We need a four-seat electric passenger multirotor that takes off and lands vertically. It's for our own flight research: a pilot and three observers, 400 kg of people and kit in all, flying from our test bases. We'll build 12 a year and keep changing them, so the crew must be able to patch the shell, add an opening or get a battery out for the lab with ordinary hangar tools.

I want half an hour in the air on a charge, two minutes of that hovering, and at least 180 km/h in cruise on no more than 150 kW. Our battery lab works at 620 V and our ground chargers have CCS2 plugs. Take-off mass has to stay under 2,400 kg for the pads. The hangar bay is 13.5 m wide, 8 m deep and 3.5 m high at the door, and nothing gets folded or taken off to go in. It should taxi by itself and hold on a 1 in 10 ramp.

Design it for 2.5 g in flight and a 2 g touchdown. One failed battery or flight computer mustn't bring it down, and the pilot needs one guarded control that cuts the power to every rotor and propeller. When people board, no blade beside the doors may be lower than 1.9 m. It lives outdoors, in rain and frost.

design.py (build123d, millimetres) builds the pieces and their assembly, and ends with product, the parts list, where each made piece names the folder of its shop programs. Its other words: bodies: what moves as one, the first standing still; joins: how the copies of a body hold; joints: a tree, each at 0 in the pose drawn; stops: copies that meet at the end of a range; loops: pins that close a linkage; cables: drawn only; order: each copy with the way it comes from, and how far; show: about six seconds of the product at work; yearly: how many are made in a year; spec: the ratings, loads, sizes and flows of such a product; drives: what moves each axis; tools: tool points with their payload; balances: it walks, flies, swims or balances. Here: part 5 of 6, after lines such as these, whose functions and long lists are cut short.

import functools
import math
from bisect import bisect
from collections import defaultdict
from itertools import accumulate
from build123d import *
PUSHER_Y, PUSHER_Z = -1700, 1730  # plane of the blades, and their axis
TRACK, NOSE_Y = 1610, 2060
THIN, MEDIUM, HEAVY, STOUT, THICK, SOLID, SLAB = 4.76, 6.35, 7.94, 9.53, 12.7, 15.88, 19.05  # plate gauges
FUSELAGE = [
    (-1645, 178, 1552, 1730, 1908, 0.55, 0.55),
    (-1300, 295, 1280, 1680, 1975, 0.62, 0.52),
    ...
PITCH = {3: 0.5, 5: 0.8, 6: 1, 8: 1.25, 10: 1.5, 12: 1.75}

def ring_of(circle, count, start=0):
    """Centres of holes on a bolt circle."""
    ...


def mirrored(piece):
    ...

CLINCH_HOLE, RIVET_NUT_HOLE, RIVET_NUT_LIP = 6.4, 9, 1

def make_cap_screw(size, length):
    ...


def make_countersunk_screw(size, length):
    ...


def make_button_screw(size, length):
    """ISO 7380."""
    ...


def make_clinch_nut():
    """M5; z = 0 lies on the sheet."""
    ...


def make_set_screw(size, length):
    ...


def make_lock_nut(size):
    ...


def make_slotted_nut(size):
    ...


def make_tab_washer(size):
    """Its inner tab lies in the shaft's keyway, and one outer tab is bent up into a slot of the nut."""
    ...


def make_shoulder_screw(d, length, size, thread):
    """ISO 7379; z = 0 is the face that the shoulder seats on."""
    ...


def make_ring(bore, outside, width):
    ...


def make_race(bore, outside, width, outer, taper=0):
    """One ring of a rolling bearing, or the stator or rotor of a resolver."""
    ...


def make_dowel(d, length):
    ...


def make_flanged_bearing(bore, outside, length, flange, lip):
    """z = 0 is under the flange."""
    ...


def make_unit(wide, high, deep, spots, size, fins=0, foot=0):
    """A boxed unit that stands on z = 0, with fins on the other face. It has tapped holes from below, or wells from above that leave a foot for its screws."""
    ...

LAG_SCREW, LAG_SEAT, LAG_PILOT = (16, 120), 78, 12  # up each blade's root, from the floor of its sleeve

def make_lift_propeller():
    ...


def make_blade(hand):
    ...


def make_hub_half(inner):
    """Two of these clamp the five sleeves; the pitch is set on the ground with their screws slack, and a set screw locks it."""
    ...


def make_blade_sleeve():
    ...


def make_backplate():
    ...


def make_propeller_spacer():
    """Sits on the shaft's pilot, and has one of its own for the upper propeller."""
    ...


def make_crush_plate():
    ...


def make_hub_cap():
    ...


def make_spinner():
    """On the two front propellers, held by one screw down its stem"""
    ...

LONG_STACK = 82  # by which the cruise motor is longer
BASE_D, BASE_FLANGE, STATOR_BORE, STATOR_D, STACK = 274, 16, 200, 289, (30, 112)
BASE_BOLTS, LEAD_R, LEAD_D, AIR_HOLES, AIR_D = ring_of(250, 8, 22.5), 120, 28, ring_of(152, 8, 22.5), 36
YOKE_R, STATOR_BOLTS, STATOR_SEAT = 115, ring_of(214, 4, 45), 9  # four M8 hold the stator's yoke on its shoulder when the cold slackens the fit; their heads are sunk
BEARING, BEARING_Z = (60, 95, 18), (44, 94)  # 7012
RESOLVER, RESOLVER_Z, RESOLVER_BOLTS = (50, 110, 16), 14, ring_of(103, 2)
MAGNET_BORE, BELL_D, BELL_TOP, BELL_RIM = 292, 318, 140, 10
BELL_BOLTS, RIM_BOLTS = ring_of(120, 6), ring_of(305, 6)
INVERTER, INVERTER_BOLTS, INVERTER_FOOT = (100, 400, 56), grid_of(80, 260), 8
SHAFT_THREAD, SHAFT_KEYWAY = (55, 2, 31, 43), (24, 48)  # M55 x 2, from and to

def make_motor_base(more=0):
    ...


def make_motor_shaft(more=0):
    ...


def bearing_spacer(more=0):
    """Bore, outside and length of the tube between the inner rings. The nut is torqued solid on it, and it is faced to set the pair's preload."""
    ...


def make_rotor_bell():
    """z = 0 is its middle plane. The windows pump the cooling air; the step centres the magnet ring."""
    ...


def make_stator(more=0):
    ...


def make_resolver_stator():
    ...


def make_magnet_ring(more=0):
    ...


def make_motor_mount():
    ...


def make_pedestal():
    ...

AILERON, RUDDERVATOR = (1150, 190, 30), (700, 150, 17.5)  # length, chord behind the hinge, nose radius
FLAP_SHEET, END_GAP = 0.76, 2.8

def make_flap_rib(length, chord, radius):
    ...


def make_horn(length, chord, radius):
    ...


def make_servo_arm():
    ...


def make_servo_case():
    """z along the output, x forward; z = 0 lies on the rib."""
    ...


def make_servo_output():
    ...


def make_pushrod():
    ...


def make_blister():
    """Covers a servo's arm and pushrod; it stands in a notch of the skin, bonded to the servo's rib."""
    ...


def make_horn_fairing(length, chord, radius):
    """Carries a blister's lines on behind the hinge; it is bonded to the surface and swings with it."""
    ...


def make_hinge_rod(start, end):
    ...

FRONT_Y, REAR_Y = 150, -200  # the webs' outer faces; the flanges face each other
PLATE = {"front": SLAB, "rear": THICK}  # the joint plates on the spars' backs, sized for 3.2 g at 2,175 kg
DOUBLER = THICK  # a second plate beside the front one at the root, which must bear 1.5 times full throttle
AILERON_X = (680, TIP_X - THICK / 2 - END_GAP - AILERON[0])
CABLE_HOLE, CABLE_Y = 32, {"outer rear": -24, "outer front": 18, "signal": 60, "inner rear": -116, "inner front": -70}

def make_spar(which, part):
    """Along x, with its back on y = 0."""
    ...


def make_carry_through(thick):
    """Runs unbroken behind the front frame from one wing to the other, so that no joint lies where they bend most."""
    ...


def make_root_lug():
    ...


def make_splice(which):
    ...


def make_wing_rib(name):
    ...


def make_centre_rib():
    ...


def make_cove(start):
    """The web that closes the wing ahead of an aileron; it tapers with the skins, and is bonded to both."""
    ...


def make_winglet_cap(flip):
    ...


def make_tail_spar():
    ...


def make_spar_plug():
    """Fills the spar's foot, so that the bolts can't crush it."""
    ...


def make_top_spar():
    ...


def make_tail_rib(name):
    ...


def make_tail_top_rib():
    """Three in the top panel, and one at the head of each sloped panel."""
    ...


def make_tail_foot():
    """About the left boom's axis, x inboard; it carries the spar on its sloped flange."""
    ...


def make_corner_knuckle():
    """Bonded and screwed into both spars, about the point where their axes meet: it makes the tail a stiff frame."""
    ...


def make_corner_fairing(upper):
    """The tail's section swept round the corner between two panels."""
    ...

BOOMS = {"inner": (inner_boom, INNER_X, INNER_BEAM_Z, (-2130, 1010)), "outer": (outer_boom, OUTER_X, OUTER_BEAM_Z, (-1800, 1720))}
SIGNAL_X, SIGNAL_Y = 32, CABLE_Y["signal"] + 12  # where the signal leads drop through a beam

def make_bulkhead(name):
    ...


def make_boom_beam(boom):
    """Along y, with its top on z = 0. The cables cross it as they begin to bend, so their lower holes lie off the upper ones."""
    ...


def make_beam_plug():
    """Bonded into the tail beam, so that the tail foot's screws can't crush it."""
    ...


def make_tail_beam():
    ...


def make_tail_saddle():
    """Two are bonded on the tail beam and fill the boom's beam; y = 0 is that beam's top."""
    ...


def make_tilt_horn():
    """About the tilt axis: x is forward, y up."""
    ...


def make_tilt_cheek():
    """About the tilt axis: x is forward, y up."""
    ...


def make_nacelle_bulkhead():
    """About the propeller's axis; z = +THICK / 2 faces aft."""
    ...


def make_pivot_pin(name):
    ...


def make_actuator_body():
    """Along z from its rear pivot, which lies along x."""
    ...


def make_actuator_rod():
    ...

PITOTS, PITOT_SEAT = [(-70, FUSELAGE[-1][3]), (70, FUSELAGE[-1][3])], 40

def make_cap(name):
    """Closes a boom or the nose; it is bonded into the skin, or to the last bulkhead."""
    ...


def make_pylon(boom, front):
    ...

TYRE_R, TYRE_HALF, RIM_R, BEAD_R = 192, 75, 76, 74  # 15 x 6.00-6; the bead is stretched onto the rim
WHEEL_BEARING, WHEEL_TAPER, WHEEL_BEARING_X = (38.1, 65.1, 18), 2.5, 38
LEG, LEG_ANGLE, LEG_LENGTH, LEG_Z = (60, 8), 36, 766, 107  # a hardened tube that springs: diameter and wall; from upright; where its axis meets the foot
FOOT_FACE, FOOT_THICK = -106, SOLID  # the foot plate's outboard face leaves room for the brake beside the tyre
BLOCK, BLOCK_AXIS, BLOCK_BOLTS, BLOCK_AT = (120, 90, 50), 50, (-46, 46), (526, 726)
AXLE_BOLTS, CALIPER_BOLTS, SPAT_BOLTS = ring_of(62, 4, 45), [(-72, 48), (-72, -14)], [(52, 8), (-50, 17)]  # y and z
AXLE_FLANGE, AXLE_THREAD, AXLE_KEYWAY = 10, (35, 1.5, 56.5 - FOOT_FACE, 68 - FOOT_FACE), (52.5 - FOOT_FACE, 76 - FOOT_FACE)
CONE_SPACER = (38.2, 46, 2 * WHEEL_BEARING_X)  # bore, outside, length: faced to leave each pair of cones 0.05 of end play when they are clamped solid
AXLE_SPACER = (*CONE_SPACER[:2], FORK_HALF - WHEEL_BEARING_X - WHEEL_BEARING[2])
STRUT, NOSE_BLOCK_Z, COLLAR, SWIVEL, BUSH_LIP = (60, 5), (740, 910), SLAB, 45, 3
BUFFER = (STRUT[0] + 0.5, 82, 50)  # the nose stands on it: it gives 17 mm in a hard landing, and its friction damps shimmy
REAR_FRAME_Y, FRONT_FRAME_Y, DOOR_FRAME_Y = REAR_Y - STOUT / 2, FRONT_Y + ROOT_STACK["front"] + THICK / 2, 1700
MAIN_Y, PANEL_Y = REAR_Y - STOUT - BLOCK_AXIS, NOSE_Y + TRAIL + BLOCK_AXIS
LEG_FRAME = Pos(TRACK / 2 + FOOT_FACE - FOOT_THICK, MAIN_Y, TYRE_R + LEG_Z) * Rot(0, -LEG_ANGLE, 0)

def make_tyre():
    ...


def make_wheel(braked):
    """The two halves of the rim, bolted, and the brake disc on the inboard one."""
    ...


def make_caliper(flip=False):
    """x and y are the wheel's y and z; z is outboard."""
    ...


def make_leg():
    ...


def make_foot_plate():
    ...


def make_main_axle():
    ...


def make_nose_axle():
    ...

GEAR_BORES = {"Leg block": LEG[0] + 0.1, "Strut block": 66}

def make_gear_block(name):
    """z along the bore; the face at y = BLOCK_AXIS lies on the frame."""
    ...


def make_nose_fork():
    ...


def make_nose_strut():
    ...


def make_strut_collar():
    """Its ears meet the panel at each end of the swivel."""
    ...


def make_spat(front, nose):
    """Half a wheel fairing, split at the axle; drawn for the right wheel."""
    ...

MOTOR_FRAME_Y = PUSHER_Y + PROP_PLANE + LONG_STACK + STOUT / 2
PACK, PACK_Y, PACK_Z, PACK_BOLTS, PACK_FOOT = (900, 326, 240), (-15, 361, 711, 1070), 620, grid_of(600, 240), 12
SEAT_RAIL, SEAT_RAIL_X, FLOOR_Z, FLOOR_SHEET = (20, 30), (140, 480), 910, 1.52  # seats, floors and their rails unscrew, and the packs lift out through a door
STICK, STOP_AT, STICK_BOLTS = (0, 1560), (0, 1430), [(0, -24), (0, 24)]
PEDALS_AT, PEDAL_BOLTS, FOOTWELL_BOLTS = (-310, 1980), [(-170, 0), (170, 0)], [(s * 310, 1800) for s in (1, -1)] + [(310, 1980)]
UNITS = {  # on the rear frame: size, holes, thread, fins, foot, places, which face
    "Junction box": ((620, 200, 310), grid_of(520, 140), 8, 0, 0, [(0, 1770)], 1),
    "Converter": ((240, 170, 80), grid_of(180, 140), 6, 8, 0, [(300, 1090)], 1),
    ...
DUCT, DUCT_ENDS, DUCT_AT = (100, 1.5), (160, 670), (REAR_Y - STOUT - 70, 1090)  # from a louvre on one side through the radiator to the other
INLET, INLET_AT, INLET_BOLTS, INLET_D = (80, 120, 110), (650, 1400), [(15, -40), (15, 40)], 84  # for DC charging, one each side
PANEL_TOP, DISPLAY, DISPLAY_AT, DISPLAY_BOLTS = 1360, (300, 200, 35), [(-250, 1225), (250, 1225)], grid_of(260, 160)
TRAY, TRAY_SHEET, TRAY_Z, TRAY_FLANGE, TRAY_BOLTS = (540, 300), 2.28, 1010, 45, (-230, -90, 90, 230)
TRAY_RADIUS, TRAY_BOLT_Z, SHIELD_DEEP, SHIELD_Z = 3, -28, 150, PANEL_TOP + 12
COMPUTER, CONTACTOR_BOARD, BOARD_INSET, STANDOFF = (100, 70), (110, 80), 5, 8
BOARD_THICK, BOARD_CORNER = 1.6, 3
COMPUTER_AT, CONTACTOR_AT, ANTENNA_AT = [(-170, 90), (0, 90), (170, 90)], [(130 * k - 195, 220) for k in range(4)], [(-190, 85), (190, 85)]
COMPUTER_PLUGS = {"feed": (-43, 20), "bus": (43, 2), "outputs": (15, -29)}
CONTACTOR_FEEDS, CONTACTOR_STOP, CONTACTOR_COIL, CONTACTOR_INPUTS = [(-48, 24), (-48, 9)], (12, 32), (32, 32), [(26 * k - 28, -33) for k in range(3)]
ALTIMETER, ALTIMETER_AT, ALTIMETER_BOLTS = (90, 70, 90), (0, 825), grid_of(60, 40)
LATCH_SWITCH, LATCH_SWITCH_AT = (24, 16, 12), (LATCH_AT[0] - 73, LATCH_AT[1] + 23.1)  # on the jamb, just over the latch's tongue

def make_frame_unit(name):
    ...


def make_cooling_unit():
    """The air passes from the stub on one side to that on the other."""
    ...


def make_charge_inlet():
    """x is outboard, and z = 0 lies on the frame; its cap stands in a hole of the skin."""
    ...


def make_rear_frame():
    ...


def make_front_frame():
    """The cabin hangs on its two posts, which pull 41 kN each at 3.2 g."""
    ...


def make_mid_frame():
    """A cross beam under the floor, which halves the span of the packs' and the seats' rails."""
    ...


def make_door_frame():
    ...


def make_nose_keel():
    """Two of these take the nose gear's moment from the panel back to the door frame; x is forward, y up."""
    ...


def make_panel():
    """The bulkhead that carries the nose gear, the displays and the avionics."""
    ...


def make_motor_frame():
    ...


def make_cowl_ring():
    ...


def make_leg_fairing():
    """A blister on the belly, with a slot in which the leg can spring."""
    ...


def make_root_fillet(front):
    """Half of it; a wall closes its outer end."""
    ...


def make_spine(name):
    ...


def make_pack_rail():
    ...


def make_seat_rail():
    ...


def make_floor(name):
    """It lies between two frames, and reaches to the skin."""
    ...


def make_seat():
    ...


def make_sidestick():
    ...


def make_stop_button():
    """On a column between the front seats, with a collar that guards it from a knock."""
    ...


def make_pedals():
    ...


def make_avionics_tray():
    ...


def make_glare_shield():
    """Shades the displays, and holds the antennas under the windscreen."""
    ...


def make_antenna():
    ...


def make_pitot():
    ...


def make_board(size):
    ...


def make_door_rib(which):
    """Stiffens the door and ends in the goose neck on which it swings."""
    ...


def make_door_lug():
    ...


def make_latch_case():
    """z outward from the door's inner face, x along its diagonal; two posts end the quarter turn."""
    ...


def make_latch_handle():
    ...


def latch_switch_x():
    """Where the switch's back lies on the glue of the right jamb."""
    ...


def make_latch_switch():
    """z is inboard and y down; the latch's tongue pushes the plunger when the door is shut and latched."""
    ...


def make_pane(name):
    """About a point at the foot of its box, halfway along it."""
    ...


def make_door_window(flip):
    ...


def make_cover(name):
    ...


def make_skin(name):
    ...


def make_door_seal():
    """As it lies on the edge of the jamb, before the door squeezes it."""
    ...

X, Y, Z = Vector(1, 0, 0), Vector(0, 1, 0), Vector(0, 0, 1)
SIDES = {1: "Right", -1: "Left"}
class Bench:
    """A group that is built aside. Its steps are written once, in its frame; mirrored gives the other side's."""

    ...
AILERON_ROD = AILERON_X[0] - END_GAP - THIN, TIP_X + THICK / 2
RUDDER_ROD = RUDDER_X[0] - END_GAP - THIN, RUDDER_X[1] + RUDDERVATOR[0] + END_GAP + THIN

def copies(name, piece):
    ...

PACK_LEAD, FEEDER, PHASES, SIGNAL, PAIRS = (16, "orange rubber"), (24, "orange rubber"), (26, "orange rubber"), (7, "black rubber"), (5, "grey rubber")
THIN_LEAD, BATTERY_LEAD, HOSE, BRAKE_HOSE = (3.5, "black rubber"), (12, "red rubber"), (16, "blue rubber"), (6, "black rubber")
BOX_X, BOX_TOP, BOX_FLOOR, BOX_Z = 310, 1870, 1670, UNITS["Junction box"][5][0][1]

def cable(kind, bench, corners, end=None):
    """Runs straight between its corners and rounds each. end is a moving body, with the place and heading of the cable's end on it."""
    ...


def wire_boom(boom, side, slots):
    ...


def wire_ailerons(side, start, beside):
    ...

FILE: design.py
def wire_fuselage(side):
    bench, aft, front = Bench("wiring", side=side), REAR_Y - STOUT, REAR_Y + 40
    for y, z, rise in zip(PACK_Y[side < 0 :: 2], (680, 760), (-80, 20)):
        for kind, step in ((PACK_LEAD, 0), (PACK_LEAD, 20), (PAIRS, 36)):
            leaves = y if y > 0 else rise + step
            cable(kind, bench, [(PACK[0] / 2, leaves, z + step), (515, leaves, z + step), (515, rise + step, z + step), (515, rise + step, BOX_Z), (BOX_X, rise + step, BOX_Z)])
    for y in (-160, -135):
        cable(PACK_LEAD, bench, [(INLET_AT[0] - INLET[0] / 2, y, INLET_AT[1]), (470, y, INLET_AT[1]), (470, y, BOX_Z), (BOX_X, y, BOX_Z)])
    (y, z), x = LATCH_SWITCH_AT, latch_switch_x() - LATCH_SWITCH[2] / 2
    cable(THIN_LEAD, bench, [(BOX_X, 85, BOX_Z - 50), (615, 85, BOX_Z - 50), (615, 85, z), (615, 240, z), (x, 330, z), (x, y - LATCH_SWITCH[0] / 2, z)])
    x, z = UNITS["Inverter"][5][1]
    back, upper, lower, motor_face = aft - INVERTER[2], z + 165, z - 165, MOTOR_FRAME_Y - STOUT / 2
    for kind, beside in ((FEEDER, 0), (SIGNAL, SIGNAL_X)):
        cable(kind, bench, [(x + beside, REAR_Y, BOX_Z), (x + beside, back - 95, BOX_Z), (x + beside, back - 95, upper), (x + beside, back, upper)])
    leaving = lambda beside: [(x + beside, back, lower), (x + beside, -500, lower)]
    cable(PHASES, bench, [*leaving(0), (LEAD_R, -1200, PUSHER_Z), (LEAD_R, motor_face - STACK[0] + 10, PUSHER_Z)])
    cable(PAIRS, bench, [*leaving(-SIGNAL_X), (47, -1200, PUSHER_Z), (47, motor_face - RESOLVER_Z, PUSHER_Z)])
    (_, cooler_z), pack_z, pack_half = UNITS["Cooling unit"][5][0], PACK_Z + PACK[2] / 2, PACK[1] / 2
    cable(HOSE, bench, [(60, aft - 55, cooler_z - 100), (60, aft - 55, pack_z), (60, PACK_Y[0] - pack_half, pack_z)])
    for a, b in zip(PACK_Y, PACK_Y[1:]):
        cable(HOSE, bench, [(60, a + pack_half, pack_z), (60, b - pack_half, pack_z)])
    in_leg, at_hub = lambda along: (LEG_FRAME * Pos(0, 14, along)).position, lambda out, y, z: (TRACK / 2 + FOOT_FACE + out, MAIN_Y + y, TYRE_R + z)
    brake_z, brake_half = UNITS["Brake unit"][5][0][1], UNITS["Brake unit"][0][1] / 2
    to_leg = [(40, front, brake_z - brake_half), (40, front, 965), (120, front, 965), (120, MAIN_Y + 14, 965), in_leg(LEG_LENGTH + 55), in_leg(120)]
    cable(BRAKE_HOSE, bench, [*to_leg, at_hub(-38, 0, LEG_Z + 2), at_hub(13, 0, LEG_Z), at_hub(13, -88, LEG_Z), at_hub(13, -88, 57)])
    if side > 0:
        cable(SIGNAL, bench, [(0, front, BOX_FLOOR), (0, front, brake_z + brake_half)])
        (x, z), ends = UNITS["Converter"][5][0], 120
        cable(BATTERY_LEAD, bench, [(x - ends, front, z), (ends - x, front, z)])
        for kind, way in (((12, FEEDER[1]), 1), (BATTERY_LEAD, -1)):
            cable(kind, bench, [(way * (x - 50), front, BOX_FLOOR), (way * (x - 50), front, z + 85)])
        cable(SIGNAL, bench, [(0, REAR_Y, BOX_Z), (0, aft - 45, BOX_Z), (0, aft - 45, cooler_z + 100)])


def wire_avionics():
    """One loom runs from the junction box beside the packs, under the floor and through the panel."""
    bench, panel, level = Bench("Wiring"), PANEL_Y + MEDIUM, TRAY_Z + STANDOFF - TRAY_SHEET + BOARD_THICK
    pad = lambda at, plug: Vector(at[0] + plug[0], panel + at[1] + plug[1], level)
    plugs = [pad(at, COMPUTER_PLUGS[k]) for at in COMPUTER_AT for k in ("feed", "bus")] + [pad(at, plug) for at in CONTACTOR_AT for plug in (*CONTACTOR_FEEDS, CONTACTOR_COIL)]
    ends = [[p + Z * 45, p] for p in plugs] + [[(x, panel + 40, TRAY_Z + 90), (x, panel + 40, SHIELD_Z + 8), (x, PANEL_Y - y + 42, SHIELD_Z + 8)] for x, y in ANTENNA_AT]
    ends += [[(x, panel + 40, z), (x, PANEL_Y, z)] for x, z in DISPLAY_AT] + [[(x, FUSELAGE[-1][0] - 60, z + 30), (x, FUSELAGE[-1][0] - 20, z), (x, FUSELAGE[-1][0] + PITOT_SEAT, z)] for x, z in PITOTS]
    ends = [[(300, panel + 40, TRAY_Z + 55), *end] for end in ends] + [[(100, panel + 40, ALTIMETER_AT[1]), (ALTIMETER[0] / 2, panel + 40, ALTIMETER_AT[1])]]
    floor_top, through_panel = FLOOR_Z + FLOOR_SHEET, [(480, DOOR_FRAME_Y + 40, 818), (300, PANEL_Y - 60, 850), (300, panel + 40, 850)]
    for k, end in enumerate([*ends, STICK, PEDALS_AT]):
        beside = Vector(k % 6 - 2.5, k // 6 - 2, (k + k // 6) % 5 - 2) * 4
        loom = [Vector(c) + beside for c in ((270, 90, BOX_FLOOR - beside.Z), (270, 90, 1300), (480, 110, 1000), (480, 110, 818), *through_panel)]
        if end is STICK:
            cable(THIN_LEAD, bench, loom[:4] + [(loom[3].X, STICK[1], loom[3].Z), (*STICK, loom[3].Z), (*STICK, floor_top)])
        elif end is PEDALS_AT:
            cable(THIN_LEAD, bench, loom[:5] + [(400, 1850, 740), (end[0], 1850, 740), (*end, 840), (*end, floor_top)])
        else:
            cable(THIN_LEAD, bench, loom + [Vector(end[0]) + beside] + end[1:])
    for k, board in enumerate(CONTACTOR_AT):
        for n, (at, plug) in enumerate(zip(COMPUTER_AT, CONTACTOR_INPUTS)):
            a, b, rise = pad(at, COMPUTER_PLUGS["outputs"]) + X * 5 * k, pad(board, plug), Z * (26 + 4 * n)
            cable(THIN_LEAD, bench, [a, a + rise, b + rise, b])
        stop, x = pad(board, CONTACTOR_STOP), 4 * k - 6
        under = [(x, STOP_AT[1], floor_top), (x, STOP_AT[1], 800), (x + 170, DOOR_FRAME_Y - 60, 800), (x + 170, panel + 60, 800), (x + 330, panel + 60, 900)]
        cable(THIN_LEAD, bench, [*under, (x + 330, panel + 60, TRAY_Z + 70), stop + Z * 60, stop])


def wire_aircraft():
    for side in SIDES:
        slots = [(60 + 20 * k, beside) for k, beside in enumerate(ring_of(13, 5))]
        wire_ailerons(side, *slots.pop())
        for boom in BOOMS:
            wire_boom(boom, side, slots)
        wire_fuselage(side)
    wire_avionics()


wire_aircraft()
# ---------------------------------------------------------------- materials, finishes and bought parts
AL, STRONG, SHEET, PRESSED = "aluminium 6061-T6", "aluminium 7075-T6", "aluminium 5052-H32", "aluminium 6061-T4"
S355, SPRINGY, STAINLESS = "structural steel S355", "alloy steel 42CrMo4", "stainless steel 304"
NYLON, MAPLE, ACRYLIC, FR4 = "PA12", "maple", "acrylic", "FR4"
BLACK, DARK, GREY, PALE, YELLOW, BLADE = "#1c1d21 paint", "#3a3c42 paint", "#6f737c paint", "#b9bcc6 paint", "#d9b23a paint", "#17181b paint"
BARE, BRIGHT, STEEL, ZINC, TINTED, GREEN = "aluminium", "polished aluminium", "steel", "zinc steel", "clear", "green"


def sockets(spots, size, z, depth, pitch=None):
    return [{"male": False, "d": size, "pitch": pitch or PITCH[size], "from": [x, y, z], "to": [x, y, z + depth]} for x, y in spots]


def studs(size, z, length, pitch=None):
    return [{**thread, "male": True} for thread in sockets([(0, 0)], size, z, length, pitch)]


def frame_sockets(name):
    _, spots, size, *_ = UNITS[name]
    return sockets(spots, size, 0, 2.5 * size)


def bought(name, grams, finish=STEEL, material="steel", threads=None):
    return {"bought": name, "grams": grams, "finish": finish, "material": material, **({"threads": threads} if threads else {})}


def fitted_bolt(size, length, grip):
    shank, grams = math.floor(grip - 0.5), round(size**2 * (length + 1.8 * size) / 162)
    return bought(f"close-tolerance bolt M{size} x {length}, 12.9, shank {size} h6 x {shank}", grams, threads=studs(size, -shank, shank - length, {12: 1.75, 20: 2.5}[size]))


if __name__ == "__main__":
    assembly = Compound(children=[
        *copies("Rear frame", make_rear_frame()),  # Rear frame
        *copies("Front frame", make_front_frame()),  # Front frame
        *copies("Mid frame", make_mid_frame()),  # Mid frame
        *copies("Door frame", make_door_frame()),  # Door frame
        *copies("Nose keel", make_nose_keel()),  # Nose keel
        *copies("Motor frame", make_motor_frame()),  # Motor frame
        *copies("Panel", make_panel()),  # Panel
        *copies("Rear floor", make_floor("Rear floor")),  # Rear floor
        *copies("Front floor", make_floor("Front floor")),  # Front floor
        *copies("Footwell floor", make_floor("Footwell floor")),  # Footwell floor
        *copies("Centre rib", make_centre_rib()),  # Centre rib
        *copies("Tail head rib", make_tail_top_rib()),  # Tail head rib
        *copies("Nacelle bulkhead", make_nacelle_bulkhead()),  # Nacelle bulkhead
        *copies("Motor mount", make_motor_mount()),  # Motor mount
        *copies("Door lug", make_door_lug()),  # Door lug
        *copies("Right winglet cap", make_winglet_cap(False)),  # Right winglet cap
        *copies("Left winglet cap", make_winglet_cap(True)),  # Left winglet cap
        *copies("Backplate", make_backplate()),  # Backplate
        *copies("Cowl ring", make_cowl_ring()),  # Cowl ring
        *copies("Tail cone keel", make_spine("Tail cone keel")),  # Tail cone keel
        *copies("Tail cone spine", make_spine("Tail cone spine")),  # Tail cone spine
        *copies("Centre keel", make_spine("Centre keel")),  # Centre keel
        *copies("Cabin keel", make_spine("Cabin keel")),  # Cabin keel
        *copies("Cabin spine", make_spine("Cabin spine")),  # Cabin spine
        *copies("Root rib", make_wing_rib("Root rib")),  # Root rib
        *copies("Inner wing rib", make_wing_rib("Inner wing rib")),  # Inner wing rib
        *copies("Kink rib", make_wing_rib("Kink rib")),  # Kink rib
        *copies("Seam rib", make_wing_rib("Seam rib")),  # Seam rib
        *copies("Inner aileron root rib", make_wing_rib("Inner aileron root rib")),  # Inner aileron root rib
        *copies("Inner aileron servo rib", make_wing_rib("Inner aileron servo rib")),  # Inner aileron servo rib
        *copies("Inner aileron end rib", make_wing_rib("Inner aileron end rib")),  # Inner aileron end rib
        *copies("Outer aileron root rib", make_wing_rib("Outer aileron root rib")),  # Outer aileron root rib
        *copies("Outer aileron servo rib", make_wing_rib("Outer aileron servo rib")),  # Outer aileron servo rib
        *copies("Tip rib", make_wing_rib("Tip rib")),  # Tip rib
        *copies("Tail root rib", make_tail_rib("Tail root rib")),  # Tail root rib
        *copies("Lower tail servo rib", make_tail_rib("Lower tail servo rib")),  # Lower tail servo rib
        *copies("Tail middle rib", make_tail_rib("Tail middle rib")),  # Tail middle rib
        *copies("Upper tail servo rib", make_tail_rib("Upper tail servo rib")),  # Upper tail servo rib
        *copies("Tail top rib", make_tail_rib("Tail top rib")),  # Tail top rib
        *copies("Inner rear hanger", make_bulkhead("Inner rear hanger")),  # Inner rear hanger
        *copies("Inner front hanger", make_bulkhead("Inner front hanger")),  # Inner front hanger
        *copies("Inner boom bulkhead", make_bulkhead("Inner boom bulkhead")),  # Inner boom bulkhead
        *copies("Inner pod front bulkhead", make_bulkhead("Inner pod front bulkhead")),  # Inner pod front bulkhead
        *copies("Inner pod rear bulkhead", make_bulkhead("Inner pod rear bulkhead")),  # Inner pod rear bulkhead
        *copies("Tilt bulkhead", make_bulkhead("Tilt bulkhead")),  # Tilt bulkhead
        *copies("Tail boom seam bulkhead", make_bulkhead("Tail boom seam bulkhead")),  # Tail boom seam bulkhead
        *copies("Tail boom front bulkhead", make_bulkhead("Tail boom front bulkhead")),  # Tail boom front bulkhead
        *copies("Tail boom rear bulkhead", make_bulkhead("Tail boom rear bulkhead")),  # Tail boom rear bulkhead
        *copies("Tail boom end bulkhead", make_bulkhead("Tail boom end bulkhead")),  # Tail boom end bulkhead
        *copies("Outer rear hanger", make_bulkhead("Outer rear hanger")),  # Outer rear hanger
        *copies("Outer front hanger", make_bulkhead("Outer front hanger")),  # Outer front hanger

        *copies("Outer boom bulkhead", make_bulkhead("Outer boom bulkhead")),  # Outer boom bulkhead
        *copies("Outer rear pod bulkhead", make_bulkhead("Outer rear pod bulkhead")),  # Outer rear pod bulkhead
        *copies("Outer front pod bulkhead", make_bulkhead("Outer front pod bulkhead")),  # Outer front pod bulkhead
        *copies("Lower door rib", make_door_rib("lower")),  # Lower door rib
        *copies("Upper door rib", make_door_rib("upper")),  # Upper door rib
        *copies("Carry through", make_carry_through(PLATE["front"])),  # Carry through
        *copies("Carry through doubler", make_carry_through(DOUBLER)),  # Carry through doubler
        *copies("Front splice", make_splice("front")),  # Front splice
        *copies("Centre front spar", make_spar("front", "centre")),  # Centre front spar
        *copies("Inner front spar", make_spar("front", "inner")),  # Inner front spar
        *copies("Outer front spar", make_spar("front", "outer")),  # Outer front spar
        *copies("Rear root lug", make_root_lug()),  # Rear root lug
        *copies("Rear splice", make_splice("rear")),  # Rear splice
        *copies("Centre rear spar", make_spar("rear", "centre")),  # Centre rear spar
        *copies("Inner rear spar", make_spar("rear", "inner")),  # Inner rear spar
        *copies("Outer rear spar", make_spar("rear", "outer")),  # Outer rear spar
        *copies("Aileron upper skin", make_skin("Aileron upper skin")),  # Aileron upper skin
        *copies("Aileron lower skin", make_skin("Aileron lower skin")),  # Aileron lower skin
        *copies("Aileron rib", make_flap_rib(*AILERON)),  # Aileron rib
        *copies("Aileron horn", make_horn(*AILERON)),  # Aileron horn
        *copies("Inner cove", make_cove(AILERON_X[0])),  # Inner cove
        *copies("Outer cove", make_cove(AILERON_X[1])),  # Outer cove
        *copies("Ruddervator upper skin", make_skin("Ruddervator upper skin")),  # Ruddervator upper skin
        *copies("Ruddervator lower skin", make_skin("Ruddervator lower skin")),  # Ruddervator lower skin
        *copies("Ruddervator rib", make_flap_rib(*RUDDERVATOR)),  # Ruddervator rib
        *copies("Ruddervator horn", make_horn(*RUDDERVATOR)),  # Ruddervator horn
        *copies("Aileron hinge rod", make_hinge_rod(*AILERON_ROD)),  # Aileron hinge rod
        *copies("Ruddervator hinge rod", make_hinge_rod(*RUDDER_ROD)),  # Ruddervator hinge rod
        *copies("Servo arm", make_servo_arm()),  # Servo arm
        *copies("Tilt horn", make_tilt_horn()),  # Tilt horn
        *copies("Tilt cheek", make_tilt_cheek()),  # Tilt cheek
        *copies("Strut collar", make_strut_collar()),  # Strut collar
        *copies("Foot plate", make_foot_plate()),  # Foot plate
        *copies("Inner boom beam", make_boom_beam("inner")),  # Inner boom beam
        *copies("Outer boom beam", make_boom_beam("outer")),  # Outer boom beam
        *copies("Tail beam", make_tail_beam()),  # Tail beam
        *copies("Tail saddle", make_tail_saddle()),  # Tail saddle
        *copies("Tail spar", make_tail_spar()),  # Tail spar
        *copies("Top spar", make_top_spar()),  # Top spar
        *copies("Pack rail", make_pack_rail()),  # Pack rail
        *copies("Seat rail", make_seat_rail()),  # Seat rail
        *copies("Cooling duct", make_ring(DUCT[0] - 2 * DUCT[1], DUCT[0], DUCT_ENDS[1] - DUCT_ENDS[0])),  # Cooling duct
        *copies("Leg", make_leg()),  # Leg
        *copies("Nose strut", make_nose_strut()),  # Nose strut
        *copies("Nose fork", make_nose_fork()),  # Nose fork
        *copies("Tail foot", make_tail_foot()),  # Tail foot
        *copies("Corner knuckle", make_corner_knuckle()),  # Corner knuckle
        *copies("Avionics tray", make_avionics_tray()),  # Avionics tray
        *copies("Glare shield", make_glare_shield()),  # Glare shield
        *copies("Pedestal", make_pedestal()),  # Pedestal
        *copies("Motor base", make_motor_base()),  # Motor base
        *copies("Cruise motor base", make_motor_base(LONG_STACK)),  # Cruise motor base
        *copies("Motor shaft", make_motor_shaft()),  # Motor shaft
        *copies("Cruise motor shaft", make_motor_shaft(LONG_STACK)),  # Cruise motor shaft
        *copies("Motor bearing spacer", make_ring(*bearing_spacer())),  # Motor bearing spacer
        *copies("Cruise motor bearing spacer", make_ring(*bearing_spacer(LONG_STACK))),  # Cruise motor bearing spacer
        *copies("Rotor bell", make_rotor_bell()),  # Rotor bell
        *copies("Inner hub half", make_hub_half(True)),  # Inner hub half
        *copies("Outer hub half", make_hub_half(False)),  # Outer hub half
        *copies("Leg block", make_gear_block("Leg block")),  # Leg block
        *copies("Strut block", make_gear_block("Strut block")),  # Strut block
        *copies("Blade sleeve", make_blade_sleeve()),  # Blade sleeve
        *copies("Hub cap", make_hub_cap()),  # Hub cap
        *copies("Propeller spacer", make_propeller_spacer()),  # Propeller spacer
        *copies("Crush plate", make_crush_plate()),  # Crush plate
        *copies("Main axle", make_main_axle()),  # Main axle
        *copies("Nose axle", make_nose_axle()),  # Nose axle
        *copies("Axle spacer", make_ring(*AXLE_SPACER)),  # Axle spacer
        *copies("Cone spacer", make_ring(*CONE_SPACER)),  # Cone spacer
        *copies("Trunnion", make_pivot_pin("Trunnion")),  # Trunnion
        *copies("Actuator pin", make_pivot_pin("Actuator pin")),  # Actuator pin
        *copies("Anticlockwise blade", make_blade(1)),  # Anticlockwise blade
        *copies("Anticlockwise propeller", make_lift_propeller()),  # Anticlockwise propeller
        *copies("Clockwise blade", make_blade(-1)),  # Clockwise blade
        *copies("Clockwise propeller", mirrored(make_lift_propeller())),  # Clockwise propeller
        *copies("Spinner", make_spinner()),  # Spinner
        *copies("Servo blister", make_blister()),  # Servo blister
        *copies("Horn fairing", make_horn_fairing(*RUDDERVATOR)),  # Horn fairing
        *copies("Upper corner fairing", make_corner_fairing(True)),  # Upper corner fairing
        *copies("Lower corner fairing", make_corner_fairing(False)),  # Lower corner fairing
        *copies("Tail boom cap", make_cap("Tail boom cap")),  # Tail boom cap
        *copies("Outer boom tail cap", make_cap("Outer boom tail cap")),  # Outer boom tail cap
        *copies("Outer boom nose cap", make_cap("Outer boom nose cap")),  # Outer boom nose cap
        *copies("Nose cap", make_cap("Nose cap")),  # Nose cap
        *copies("Left front root fillet", mirrored(make_root_fillet(True))),  # Left front root fillet
        *copies("Left rear root fillet", mirrored(make_root_fillet(False))),  # Left rear root fillet
        *copies("Left leg fairing", mirrored(make_leg_fairing())),  # Left leg fairing
        *copies("Right front root fillet", make_root_fillet(True)),  # Right front root fillet
        *copies("Right rear root fillet", make_root_fillet(False)),  # Right rear root fillet
        *copies("Right leg fairing", make_leg_fairing()),  # Right leg fairing
        *copies("Nose spat front", make_spat(True, True)),  # Nose spat front
        *copies("Right spat front", make_spat(True, False)),  # Right spat front
        *copies("Left spat front", mirrored(make_spat(True, False))),  # Left spat front
        *copies("Right inner pylon front", make_pylon("inner", True)),  # Right inner pylon front
        *copies("Left inner pylon front", mirrored(make_pylon("inner", True))),  # Left inner pylon front
        *copies("Right outer pylon front", make_pylon("outer", True)),  # Right outer pylon front
        *copies("Left outer pylon front", mirrored(make_pylon("outer", True))),  # Left outer pylon front
        *copies("Nose spat rear", make_spat(False, True)),  # Nose spat rear
        *copies("Right spat rear", make_spat(False, False)),  # Right spat rear
        *copies("Left spat rear", mirrored(make_spat(False, False))),  # Left spat rear
        *copies("Right inner pylon rear", make_pylon("inner", False)),  # Right inner pylon rear
        *copies("Left inner pylon rear", mirrored(make_pylon("inner", False))),  # Left inner pylon rear
        *copies("Right outer pylon rear", make_pylon("outer", False)),  # Right outer pylon rear
        *copies("Left outer pylon rear", mirrored(make_pylon("outer", False))),  # Left outer pylon rear
        *copies("Windscreen", make_pane("windscreen")),  # Windscreen
        *copies("Right door window", make_door_window(False)),  # Right door window
        *copies("Left door window", make_door_window(True)),  # Left door window
        *copies("Right tail cone skin", make_skin("tail cone skin")),  # Right tail cone skin
        *copies("Left tail cone skin", mirrored(make_skin("tail cone skin"))),  # Left tail cone skin
        *copies("Left cowl", mirrored(make_skin("cowl"))),  # Left cowl
        *copies("Right cowl", make_skin("cowl")),  # Right cowl
        *copies("Right centre skin", make_skin("centre skin")),  # Right centre skin
        *copies("Left centre skin", mirrored(make_skin("centre skin"))),  # Left centre skin
        *copies("Right cabin skin", make_skin("cabin skin")),  # Right cabin skin
        *copies("Left cabin skin", mirrored(make_skin("cabin skin"))),  # Left cabin skin
        *copies("Right nose skin", make_skin("nose skin")),  # Right nose skin
        *copies("Left nose skin", mirrored(make_skin("nose skin"))),  # Left nose skin
        *copies("Right door", make_skin("door")),  # Right door
        *copies("Left door", mirrored(make_skin("door"))),  # Left door
        *copies("Right door jamb", make_skin("door jamb")),  # Right door jamb
        *copies("Left door jamb", mirrored(make_skin("door jamb"))),  # Left door jamb
        *copies("Right tail upper skin", mirrored(make_skin("tail upper skin"))),  # Right tail upper skin
        *copies("Left tail upper skin", make_skin("tail upper skin")),  # Left tail upper skin
        *copies("Right tail lower skin", mirrored(make_skin("tail lower skin"))),  # Right tail lower skin
        *copies("Left tail lower skin", make_skin("tail lower skin")),  # Left tail lower skin
        *copies("Tail top skin", make_skin("Tail top skin")),  # Tail top skin
        *copies("Centre wing upper skin", make_skin("Centre wing upper skin")),  # Centre wing upper skin
        *copies("Centre wing lower skin", make_skin("Centre wing lower skin")),  # Centre wing lower skin
        *copies("Centre nose strip", make_skin("Centre nose strip")),  # Centre nose strip
        *copies("Right outer nose strip", make_skin("outer nose strip")),  # Right outer nose strip
        *copies("Left outer nose strip", mirrored(make_skin("outer nose strip"))),  # Left outer nose strip
        *copies("Right inner nose strip", make_skin("inner nose strip")),  # Right inner nose strip
        *copies("Left inner nose strip", mirrored(make_skin("inner nose strip"))),  # Left inner nose strip
        *copies("Right inner wing upper skin", make_skin("inner wing upper skin")),  # Right inner wing upper skin
        *copies("Left inner wing upper skin", mirrored(make_skin("inner wing upper skin"))),  # Left inner wing upper skin
        *copies("Right inner wing lower skin", make_skin("inner wing lower skin")),  # Right inner wing lower skin
        *copies("Left inner wing lower skin", mirrored(make_skin("inner wing lower skin"))),  # Left inner wing lower skin
        *copies("Right outer wing upper skin", make_skin("outer wing upper skin")),  # Right outer wing upper skin
        *copies("Left outer wing upper skin", mirrored(make_skin("outer wing upper skin"))),  # Left outer wing upper skin
        *copies("Right outer wing lower skin", make_skin("outer wing lower skin")),  # Right outer wing lower skin
        *copies("Left outer wing lower skin", mirrored(make_skin("outer wing lower skin"))),  # Left outer wing lower skin
        *copies("Right winglet upper skin", make_skin("winglet upper skin")),  # Right winglet upper skin
        *copies("Left winglet upper skin", mirrored(make_skin("winglet upper skin"))),  # Left winglet upper skin
        *copies("Right winglet lower skin", make_skin("winglet lower skin")),  # Right winglet lower skin
        *copies("Left winglet lower skin", mirrored(make_skin("winglet lower skin"))),  # Left winglet lower skin
        *copies("Outer boom upper skin", make_skin("Outer boom upper skin")),  # Outer boom upper skin
        *copies("Outer boom lower skin", make_skin("Outer boom lower skin")),  # Outer boom lower skin
        *copies("Inner boom front upper skin", make_skin("Inner boom front upper skin")),  # Inner boom front upper skin
        *copies("Inner boom front lower skin", make_skin("Inner boom front lower skin")),  # Inner boom front lower skin
        *copies("Inner boom rear upper skin", make_skin("Inner boom rear upper skin")),  # Inner boom rear upper skin
        *copies("Inner boom rear lower skin", make_skin("Inner boom rear lower skin")),  # Inner boom rear lower skin
        *copies("Right tail boom upper skin", mirrored(make_skin("tail boom upper skin"))),  # Right tail boom upper skin
        *copies("Left tail boom upper skin", make_skin("tail boom upper skin")),  # Left tail boom upper skin
        *copies("Tail boom lower skin", make_skin("Tail boom lower skin")),  # Tail boom lower skin
        *copies("Nacelle skin", make_skin("Nacelle skin")),  # Nacelle skin
        *copies("Actuator cover", make_cover("Actuator cover")),  # Actuator cover
        *copies("Right tail cone cover", make_cover("tail cone cover")),  # Right tail cone cover
        *copies("Left tail cone cover", mirrored(make_cover("tail cone cover"))),  # Left tail cone cover
        *copies("Right wing root cover", make_cover("wing root cover")),  # Right wing root cover
        *copies("Left wing root cover", mirrored(make_cover("wing root cover"))),  # Left wing root cover
        *copies("Root plate cover", make_cover("Root plate cover")),  # Root plate cover
        *copies("Right upper ruddervator cover", mirrored(make_cover("upper ruddervator cover"))),  # Right upper ruddervator cover
        *copies("Left upper ruddervator cover", make_cover("upper ruddervator cover")),  # Left upper ruddervator cover
        *copies("Right lower ruddervator cover", mirrored(make_cover("lower ruddervator cover"))),  # Right lower ruddervator cover
        *copies("Left lower ruddervator cover", make_cover("lower ruddervator cover")),  # Left lower ruddervator cover
        *copies("Outer inverter cover", make_cover("Outer inverter cover")),  # Outer inverter cover
        *copies("Right outer aileron cover", make_cover("outer aileron cover")),  # Right outer aileron cover
        *copies("Left outer aileron cover", mirrored(make_cover("outer aileron cover"))),  # Left outer aileron cover
        *copies("Inner inverter cover", make_cover("Inner inverter cover")),  # Inner inverter cover
        *copies("Right inner aileron cover", make_cover("inner aileron cover")),  # Right inner aileron cover
        *copies("Left inner aileron cover", mirrored(make_cover("inner aileron cover"))),  # Left inner aileron cover
        *copies("Flight computer", make_board(COMPUTER)),  # Flight computer
        *copies("Contactor board", make_board(CONTACTOR_BOARD)),  # Contactor board
        *copies("Spar plug", make_spar_plug()),  # Spar plug
        *copies("Beam plug", make_beam_plug()),  # Beam plug
        *copies("Motor stator", make_stator()),  # Motor stator
        *copies("Motor magnet ring", make_magnet_ring()),  # Motor magnet ring
        *copies("Cruise motor stator", make_stator(LONG_STACK)),  # Cruise motor stator
        *copies("Cruise motor magnet ring", make_magnet_ring(LONG_STACK)),  # Cruise motor magnet ring
        *copies("Motor bearing outer ring", make_race(*BEARING, True)),  # Motor bearing outer ring
        *copies("Motor bearing inner ring", make_race(*BEARING, False)),  # Motor bearing inner ring
        *copies("Resolver stator", make_resolver_stator()),  # Resolver stator
        *copies("Resolver rotor", make_race(*RESOLVER, False)),  # Resolver rotor
        *copies("Motor shaft nut", make_slotted_nut(SHAFT_THREAD[0])),  # Motor shaft nut
        *copies("Motor tab washer", make_tab_washer(SHAFT_THREAD[0])),  # Motor tab washer
        *copies("Axle nut", make_slotted_nut(AXLE_THREAD[0])),  # Axle nut
        *copies("Axle tab washer", make_tab_washer(AXLE_THREAD[0])),  # Axle tab washer
        *copies("Wheel bearing cup", make_race(*WHEEL_BEARING, True, WHEEL_TAPER)),  # Wheel bearing cup
        *copies("Wheel bearing cone", make_race(*WHEEL_BEARING, False, WHEEL_TAPER)),  # Wheel bearing cone
        *copies("Tyre", make_tyre()),  # Tyre
        *copies("Main wheel", make_wheel(True)),  # Main wheel
        *copies("Nose wheel", make_wheel(False)),  # Nose wheel
        *copies("Right brake caliper", make_caliper()),  # Right brake caliper
        *copies("Left brake caliper", make_caliper(True)),  # Left brake caliper
        *copies("Junction box", make_frame_unit("Junction box")),  # Junction box
        *copies("Converter", make_frame_unit("Converter")),  # Converter
        *copies("Buffer battery", make_frame_unit("Buffer battery")),  # Buffer battery
        *copies("Charge inlet", make_charge_inlet()),  # Charge inlet
        *copies("Brake unit", make_frame_unit("Brake unit")),  # Brake unit
        *copies("Cooling unit", make_cooling_unit()),  # Cooling unit
        *copies("Inverter", make_frame_unit("Inverter")),  # Inverter
        *copies("Battery pack", make_unit(*PACK, PACK_BOLTS, 8, foot=PACK_FOOT)),  # Battery pack
        *copies("Display", make_unit(*DISPLAY, DISPLAY_BOLTS, 5)),  # Display
        *copies("Radar altimeter", make_unit(*ALTIMETER, ALTIMETER_BOLTS, 5)),  # Radar altimeter
        *copies("GNSS antenna", make_antenna()),  # GNSS antenna
        *copies("Pitot probe", make_pitot()),  # Pitot probe
        *copies("Seat", make_seat()),  # Seat
        *copies("Sidestick", make_sidestick()),  # Sidestick
        *copies("Pedals", make_pedals()),  # Pedals
        *copies("Stop button", make_stop_button()),  # Stop button
        *copies("Latch case", make_latch_case()),  # Latch case
        *copies("Latch handle", make_latch_handle()),  # Latch handle
        *copies("Latch switch", make_latch_switch()),  # Latch switch
        *copies("Right door seal", make_door_seal()),  # Right door seal
        *copies("Left door seal", mirrored(make_door_seal())),  # Left door seal
        *copies("Servo", make_servo_case()),  # Servo
        *copies("Servo output", make_servo_output()),  # Servo output
        *copies("Pushrod", make_pushrod()),  # Pushrod
        *copies("Tilt actuator", make_actuator_body()),  # Tilt actuator
        *copies("Tilt actuator rod", make_actuator_rod()),  # Tilt actuator rod
        *copies("Hinge bush", make_flanged_bearing(8.05, 16, 6, 22, END_GAP - 0.1)),  # Hinge bush
        *copies("Tilt bush", make_flanged_bearing(16.02, 22, 12, 28, 2)),  # Tilt bush
        *copies("Strut bush", make_flanged_bearing(STRUT[0] + 0.1, GEAR_BORES["Strut block"], BLOCK[2], 76, BUSH_LIP)),  # Strut bush
        *copies("Strut buffer", make_ring(*BUFFER)),  # Strut buffer
        *copies("Shoulder screw 8x8", make_shoulder_screw(8, 8, 6, 6)),  # Shoulder screw 8x8
        *copies("Shoulder screw 8x10", make_shoulder_screw(8, 10, 6, 9)),  # Shoulder screw 8x10
        *copies("Grommet", make_flanged_bearing(27, CABLE_HOLE + 0.6, 14, 37, 2)),  # Grommet
        *copies("Shoulder screw 16x16", make_shoulder_screw(16, 16, 12, 18)),  # Shoulder screw 16x16
        *copies("Countersunk screw M8x30", make_countersunk_screw(8, 30)),  # Countersunk screw M8x30
        *copies("Washer M8", make_ring(8.4, 16, 1.6)),  # Washer M8
        *copies("Set screw M8x16", make_set_screw(8, 16)),  # Set screw M8x16
        *copies("Lag screw", make_cap_screw(*LAG_SCREW)),  # Lag screw
        *copies("Standoff", make_ring(3, 4.2, STANDOFF)),  # Standoff
        *copies("Button screw M5x8", make_button_screw(5, 8)),  # Button screw M5x8
        *copies("Button screw M8x25", make_button_screw(8, 25)),  # Button screw M8x25
        *copies("Clinch nut M5", make_clinch_nut()),  # Clinch nut M5
        *copies("Rivet nut M6", make_flanged_bearing(6, RIVET_NUT_HOLE, 14, 13, RIVET_NUT_LIP)),  # Rivet nut M6
        *copies("Dowel 8x20", make_dowel(8, 20)),  # Dowel 8x20
        *copies("Dowel 10x100", make_dowel(10, 100)),  # Dowel 10x100
        *copies("Lock nut M12", make_lock_nut(12)),  # Lock nut M12
        *copies("Lock nut M20", make_lock_nut(20)),  # Lock nut M20
        *copies("Screw M3x6", make_cap_screw(3, 6)),  # Screw M3x6
        *copies("Screw M3x25", make_cap_screw(3, 25)),  # Screw M3x25
        *copies("Screw M5x8", make_cap_screw(5, 8)),  # Screw M5x8
        *copies("Screw M5x12", make_cap_screw(5, 12)),  # Screw M5x12
        *copies("Screw M5x16", make_cap_screw(5, 16)),  # Screw M5x16
        *copies("Screw M5x20", make_cap_screw(5, 20)),  # Screw M5x20
        *copies("Screw M5x35", make_cap_screw(5, 35)),  # Screw M5x35
        *copies("Screw M6x12", make_cap_screw(6, 12)),  # Screw M6x12
        *copies("Screw M6x16", make_cap_screw(6, 16)),  # Screw M6x16
        *copies("Screw M6x20", make_cap_screw(6, 20)),  # Screw M6x20
        *copies("Screw M6x25", make_cap_screw(6, 25)),  # Screw M6x25
        *copies("Screw M6x45", make_cap_screw(6, 45)),  # Screw M6x45
        *copies("Screw M8x16", make_cap_screw(8, 16)),  # Screw M8x16
        *copies("Screw M8x20", make_cap_screw(8, 20)),  # Screw M8x20
        *copies("Screw M8x25", make_cap_screw(8, 25)),  # Screw M8x25
        *copies("Screw M8x30", make_cap_screw(8, 30)),  # Screw M8x30
        *copies("Screw M8x35", make_cap_screw(8, 35)),  # Screw M8x35
        *copies("Screw M8x40", make_cap_screw(8, 40)),  # Screw M8x40
        *copies("Screw M10x16", make_cap_screw(10, 16)),  # Screw M10x16
        *copies("Screw M10x25", make_cap_screw(10, 25)),  # Screw M10x25
        *copies("Screw M10x30", make_cap_screw(10, 30)),  # Screw M10x30
        *copies("Screw M10x60", make_cap_screw(10, 60)),  # Screw M10x60
        *copies("Screw M10x70", make_cap_screw(10, 70)),  # Screw M10x70
        *copies("Screw M12x30", make_cap_screw(12, 30)),  # Screw M12x30
        *copies("Screw M12x35", make_cap_screw(12, 35)),  # Screw M12x35
        *copies("Screw M12x120", make_cap_screw(12, 120)),  # Screw M12x120
        *copies("Screw M12x140", make_cap_screw(12, 140)),  # Screw M12x140
        *copies("Fitted bolt M12x30", make_cap_screw(12, 30)),  # Fitted bolt M12x30
        *copies("Fitted bolt M12x35", make_cap_screw(12, 35)),  # Fitted bolt M12x35
        *copies("Fitted bolt M12x40", make_cap_screw(12, 40)),  # Fitted bolt M12x40
        *copies("Fitted bolt M12x50", make_cap_screw(12, 50)),  # Fitted bolt M12x50
        *copies("Fitted bolt M12x60", make_cap_screw(12, 60)),  # Fitted bolt M12x60
        *copies("Fitted bolt M12x70", make_cap_screw(12, 70)),  # Fitted bolt M12x70
        *copies("Fitted bolt M20x45", make_cap_screw(20, 45)),  # Fitted bolt M20x45
        *copies("Fitted bolt M20x55", make_cap_screw(20, 55)),  # Fitted bolt M20x55
        *copies("Fitted bolt M20x65", make_cap_screw(20, 65)),  # Fitted bolt M20x65
    ])

MADE = {
    (AL, BARE): ["Rear frame", "Front frame", "Door frame", "Motor frame", "Panel", "Centre rib", "Tail head rib", "Nacelle bulkhead", "Motor mount", "Door lug", "Tail cone keel", "Tail cone spine",
        "Centre keel", "Cabin keel", "Cabin spine", "Inner rear hanger", "Inner front hanger", "Inner boom bulkhead", "Inner pod front bulkhead", "Inner pod rear bulkhead", "Tilt bulkhead",
        "Tail boom seam bulkhead", "Tail boom front bulkhead", "Tail boom rear bulkhead", "Tail boom end bulkhead", "Outer rear hanger", "Outer front hanger", "Outer boom bulkhead",
        "Outer rear pod bulkhead", "Outer front pod bulkhead", "Lower door rib", "Upper door rib", "Inner boom beam", "Outer boom beam", "Tail spar", "Top spar", "Pack rail", "Motor base",
        "Cruise motor base", "Spar plug", "Beam plug", "Mid frame", "Nose keel", "Footwell floor", "Front floor", "Rear floor", "Tail saddle", "Cooling duct", "Axle spacer", "Inner cove", "Outer cove"],
    (NYLON, PALE): ["Right winglet cap", "Left winglet cap"],
    (AL, BRIGHT): ["Backplate", "Hub cap", "Crush plate", "Propeller spacer"],
    (AL, BLACK): ["Cowl ring", "Tail root rib", "Lower tail servo rib", "Tail middle rib", "Upper tail servo rib", "Tail top rib", "Ruddervator rib"],
    (AL, GREY): ["Root rib", "Inner wing rib", "Seam rib", "Inner aileron root rib", "Inner aileron servo rib", "Inner aileron end rib", "Outer aileron root rib", "Outer aileron servo rib",
        "Tip rib", "Aileron rib", "Kink rib"],
    (STRONG, BARE): ["Front splice", "Centre front spar", "Inner front spar", "Outer front spar", "Rear splice", "Centre rear spar", "Inner rear spar", "Outer rear spar", "Aileron horn",
        "Ruddervator horn", "Servo arm", "Tilt horn", "Tilt cheek", "Strut collar", "Tail beam", "Leg block", "Strut block", "Carry through", "Carry through doubler", "Rear root lug", "Corner knuckle", "Seat rail"],
    (SHEET, BLACK): ["Glare shield"],
    (STAINLESS, STEEL): ["Aileron hinge rod", "Ruddervator hinge rod"],
    (S355, BLACK): ["Nose fork"],
    (SPRINGY, BLACK): ["Leg", "Nose strut", "Foot plate"],
    (SHEET, BARE): ["Avionics tray"],
    (SHEET, DARK): ["Pedestal"],
    (SPRINGY, STEEL): ["Motor shaft", "Cruise motor shaft", "Main axle", "Nose axle", "Trunnion", "Actuator pin"],
    (STRONG, DARK): ["Rotor bell"],
    (STRONG, BRIGHT): ["Inner hub half", "Outer hub half", "Blade sleeve"],
    (MAPLE, BLADE): ["Anticlockwise blade", "Anticlockwise propeller", "Clockwise blade", "Clockwise propeller"],
    (NYLON, DARK): ["Spinner", "Servo blister", "Outer boom tail cap", "Outer boom nose cap", "Right inner pylon front", "Left inner pylon front", "Right outer pylon front", "Left outer pylon front",
        "Right inner pylon rear", "Left inner pylon rear", "Right outer pylon rear", "Left outer pylon rear", "Inner inverter cover", "Outer inverter cover", "Actuator cover", "Horn fairing"],
    (NYLON, BLACK): ["Upper corner fairing", "Lower corner fairing", "Nose cap", "Nose spat front", "Right spat front", "Left spat front", "Nose spat rear", "Right spat rear", "Left spat rear",
        "Left lower ruddervator cover", "Right lower ruddervator cover", "Left upper ruddervator cover", "Right upper ruddervator cover", "Left tail cone cover", "Right tail cone cover",
        "Right leg fairing", "Right rear root fillet", "Right front root fillet", "Left leg fairing", "Left rear root fillet", "Left front root fillet"],
    (NYLON, YELLOW): ["Tail boom cap"],
    (ACRYLIC, TINTED): ["Windscreen", "Right door window", "Left door window"],
    (PRESSED, BLACK): ["Right tail cone skin", "Left tail cone skin", "Right centre skin", "Left centre skin", "Right cabin skin", "Left cabin skin", "Right nose skin", "Left nose skin",
        "Right door", "Left door", "Right tail upper skin", "Left tail upper skin", "Right tail lower skin", "Left tail lower skin", "Tail top skin", "Left door jamb", "Right door jamb",
        "Right cowl", "Left cowl", "Ruddervator upper skin", "Ruddervator lower skin"],
    (PRESSED, GREY): ["Centre wing upper skin", "Centre wing lower skin", "Right inner wing upper skin", "Left inner wing upper skin", "Right inner wing lower skin", "Left inner wing lower skin",
        "Right outer wing upper skin", "Left outer wing upper skin", "Right outer wing lower skin", "Left outer wing lower skin", "Aileron upper skin", "Aileron lower skin"],
    (PRESSED, PALE): ["Right winglet upper skin", "Left winglet upper skin", "Right winglet lower skin", "Left winglet lower skin"],
    (PRESSED, DARK): ["Outer boom upper skin", "Outer boom lower skin", "Inner boom front upper skin", "Inner boom front lower skin", "Inner boom rear upper skin", "Inner boom rear lower skin",
        "Right tail boom upper skin", "Left tail boom upper skin", "Tail boom lower skin", "Nacelle skin"],
    (FR4, GREEN): ["Flight computer", "Contactor board"],
    (SPRINGY, ZINC): ["Tail foot"],
    (S355, STEEL): ["Cone spacer", "Motor bearing spacer", "Cruise motor bearing spacer"],
    (PRESSED, BARE): ["Left inner nose strip", "Right inner nose strip", "Left outer nose strip", "Right outer nose strip", "Centre nose strip"],
    (NYLON, GREY): ["Left inner aileron cover", "Right inner aileron cover", "Left outer aileron cover", "Right outer aileron cover", "Left wing root cover", "Right wing root cover", "Root plate cover"],
}
BOUGHT = {
    "Motor stator": bought("frameless motor 620 V 110 kW 360 N m, 40 magnets", 11000, "copper", "electrical steel", sockets(STATOR_BOLTS, 8, STACK[0], 18)),
    "Motor magnet ring": bought("frameless motor 620 V 110 kW 360 N m, 40 magnets", 5500, DARK, "steel", sockets(RIM_BOLTS, 6, BELL_TOP - BELL_RIM, -14)),
    "Cruise motor stator": bought("frameless motor 620 V 180 kW 780 N m, 40 magnets", 21000, "copper", "electrical steel", sockets(STATOR_BOLTS, 8, STACK[0], 18)),
    "Cruise motor magnet ring": bought("frameless motor 620 V 180 kW 780 N m, 40 magnets", 10500, DARK, "steel", sockets(RIM_BOLTS, 6, BELL_TOP - BELL_RIM + LONG_STACK, -14)),
    "Motor bearing outer ring": bought("angular contact ball bearing 7012 2RS, 60 x 95 x 18", 230),
    "Motor bearing inner ring": bought("angular contact ball bearing 7012 2RS, 60 x 95 x 18", 190),
    "Resolver stator": bought("resolver stator, 110 x 16", 330, "copper"),
    "Resolver rotor": bought("resolver rotor, bore 50", 300),
    "Motor shaft nut": bought("lock nut KM11, M55 x 2", 160, threads=sockets([(0, 0)], 55, 0, 11, 2)),
    "Motor tab washer": bought("tab washer MB11", 20),
    "Axle nut": bought("lock nut KM7, M35 x 1.5", 60, threads=sockets([(0, 0)], 35, 0, 8, 1.5)),
    "Axle tab washer": bought("tab washer MB7", 7),
    "Wheel bearing cup": bought("taper roller bearing LM29700LA/LM29710, sealed", 80),
    "Wheel bearing cone": bought("taper roller bearing LM29700LA/LM29710, sealed", 160),
    "Tyre": bought("aircraft tyre 15 x 6.00-6, 6 ply, with tube", 4200, "black rubber", "rubber"),
    "Main wheel": bought("aircraft wheel 6.00-6 with brake disc", 2900, BARE, "aluminium"),
    "Nose wheel": bought("aircraft wheel 6.00-6", 2000, BARE, "aluminium"),
    "Right brake caliper": bought("hydraulic brake caliper, piston 34, 380 N m at 70 bar", 550, BARE, "aluminium", sockets(CALIPER_BOLTS, 8, FOOT_FACE, 12)),
    "Left brake caliper": bought("hydraulic brake caliper, piston 34, 380 N m at 70 bar, left", 550, BARE, "aluminium", sockets([(-y, z) for y, z in CALIPER_BOLTS], 8, FOOT_FACE, 12)),
    "Junction box": bought("620 V junction box with 4 buses, pack, link and charge contactors, 10 fuses, precharge, service disconnect and insulation monitor", 25000, DARK, "aluminium", frame_sockets("Junction box")),
    "Converter": bought("DC/DC converter 620 V to 28 V 3 kW", 4500, DARK, "aluminium", frame_sockets("Converter")),
    "Buffer battery": bought("LiFePO4 battery 28 V 30 Ah with protection and thermistor", 8500, DARK, "aluminium", frame_sockets("Buffer battery")),
    "Charge inlet": bought("DC charging inlet CCS2 1000 V 200 A with cap, lock and thermistors", 1200, "black plastic", "PA6-GF30", sockets(INLET_BOLTS, 6, 0, 15)),
    "Brake unit": bought("electro-hydraulic brake unit 28 V 250 W, two channels, with accumulator and parking valve, CAN", 3800, DARK, "aluminium", frame_sockets("Brake unit")),
    "Cooling unit": bought("pack cooling unit 28 V 600 W with pump, radiator and fan", 9000, DARK, "aluminium", frame_sockets("Cooling unit")),
    "Inverter": bought("motor inverter 620 V 300 A with fans, resolver input and CAN", 5000, DARK, "aluminium"),
    "Battery pack": bought("lithium battery pack 620 V 40 Ah, 25000 Wh, 300 A, with protection, thermistors and cold plate", 125000, BARE, "aluminium"),
    "Display": bought("flight display 12 inch 28 V 25 W", 2200, "black plastic", "aluminium", sockets(DISPLAY_BOLTS, 5, 0, 12.5)),
    "Radar altimeter": bought("radar altimeter 28 V 10 W", 600, DARK, "aluminium", sockets(ALTIMETER_BOLTS, 5, 0, 12.5)),
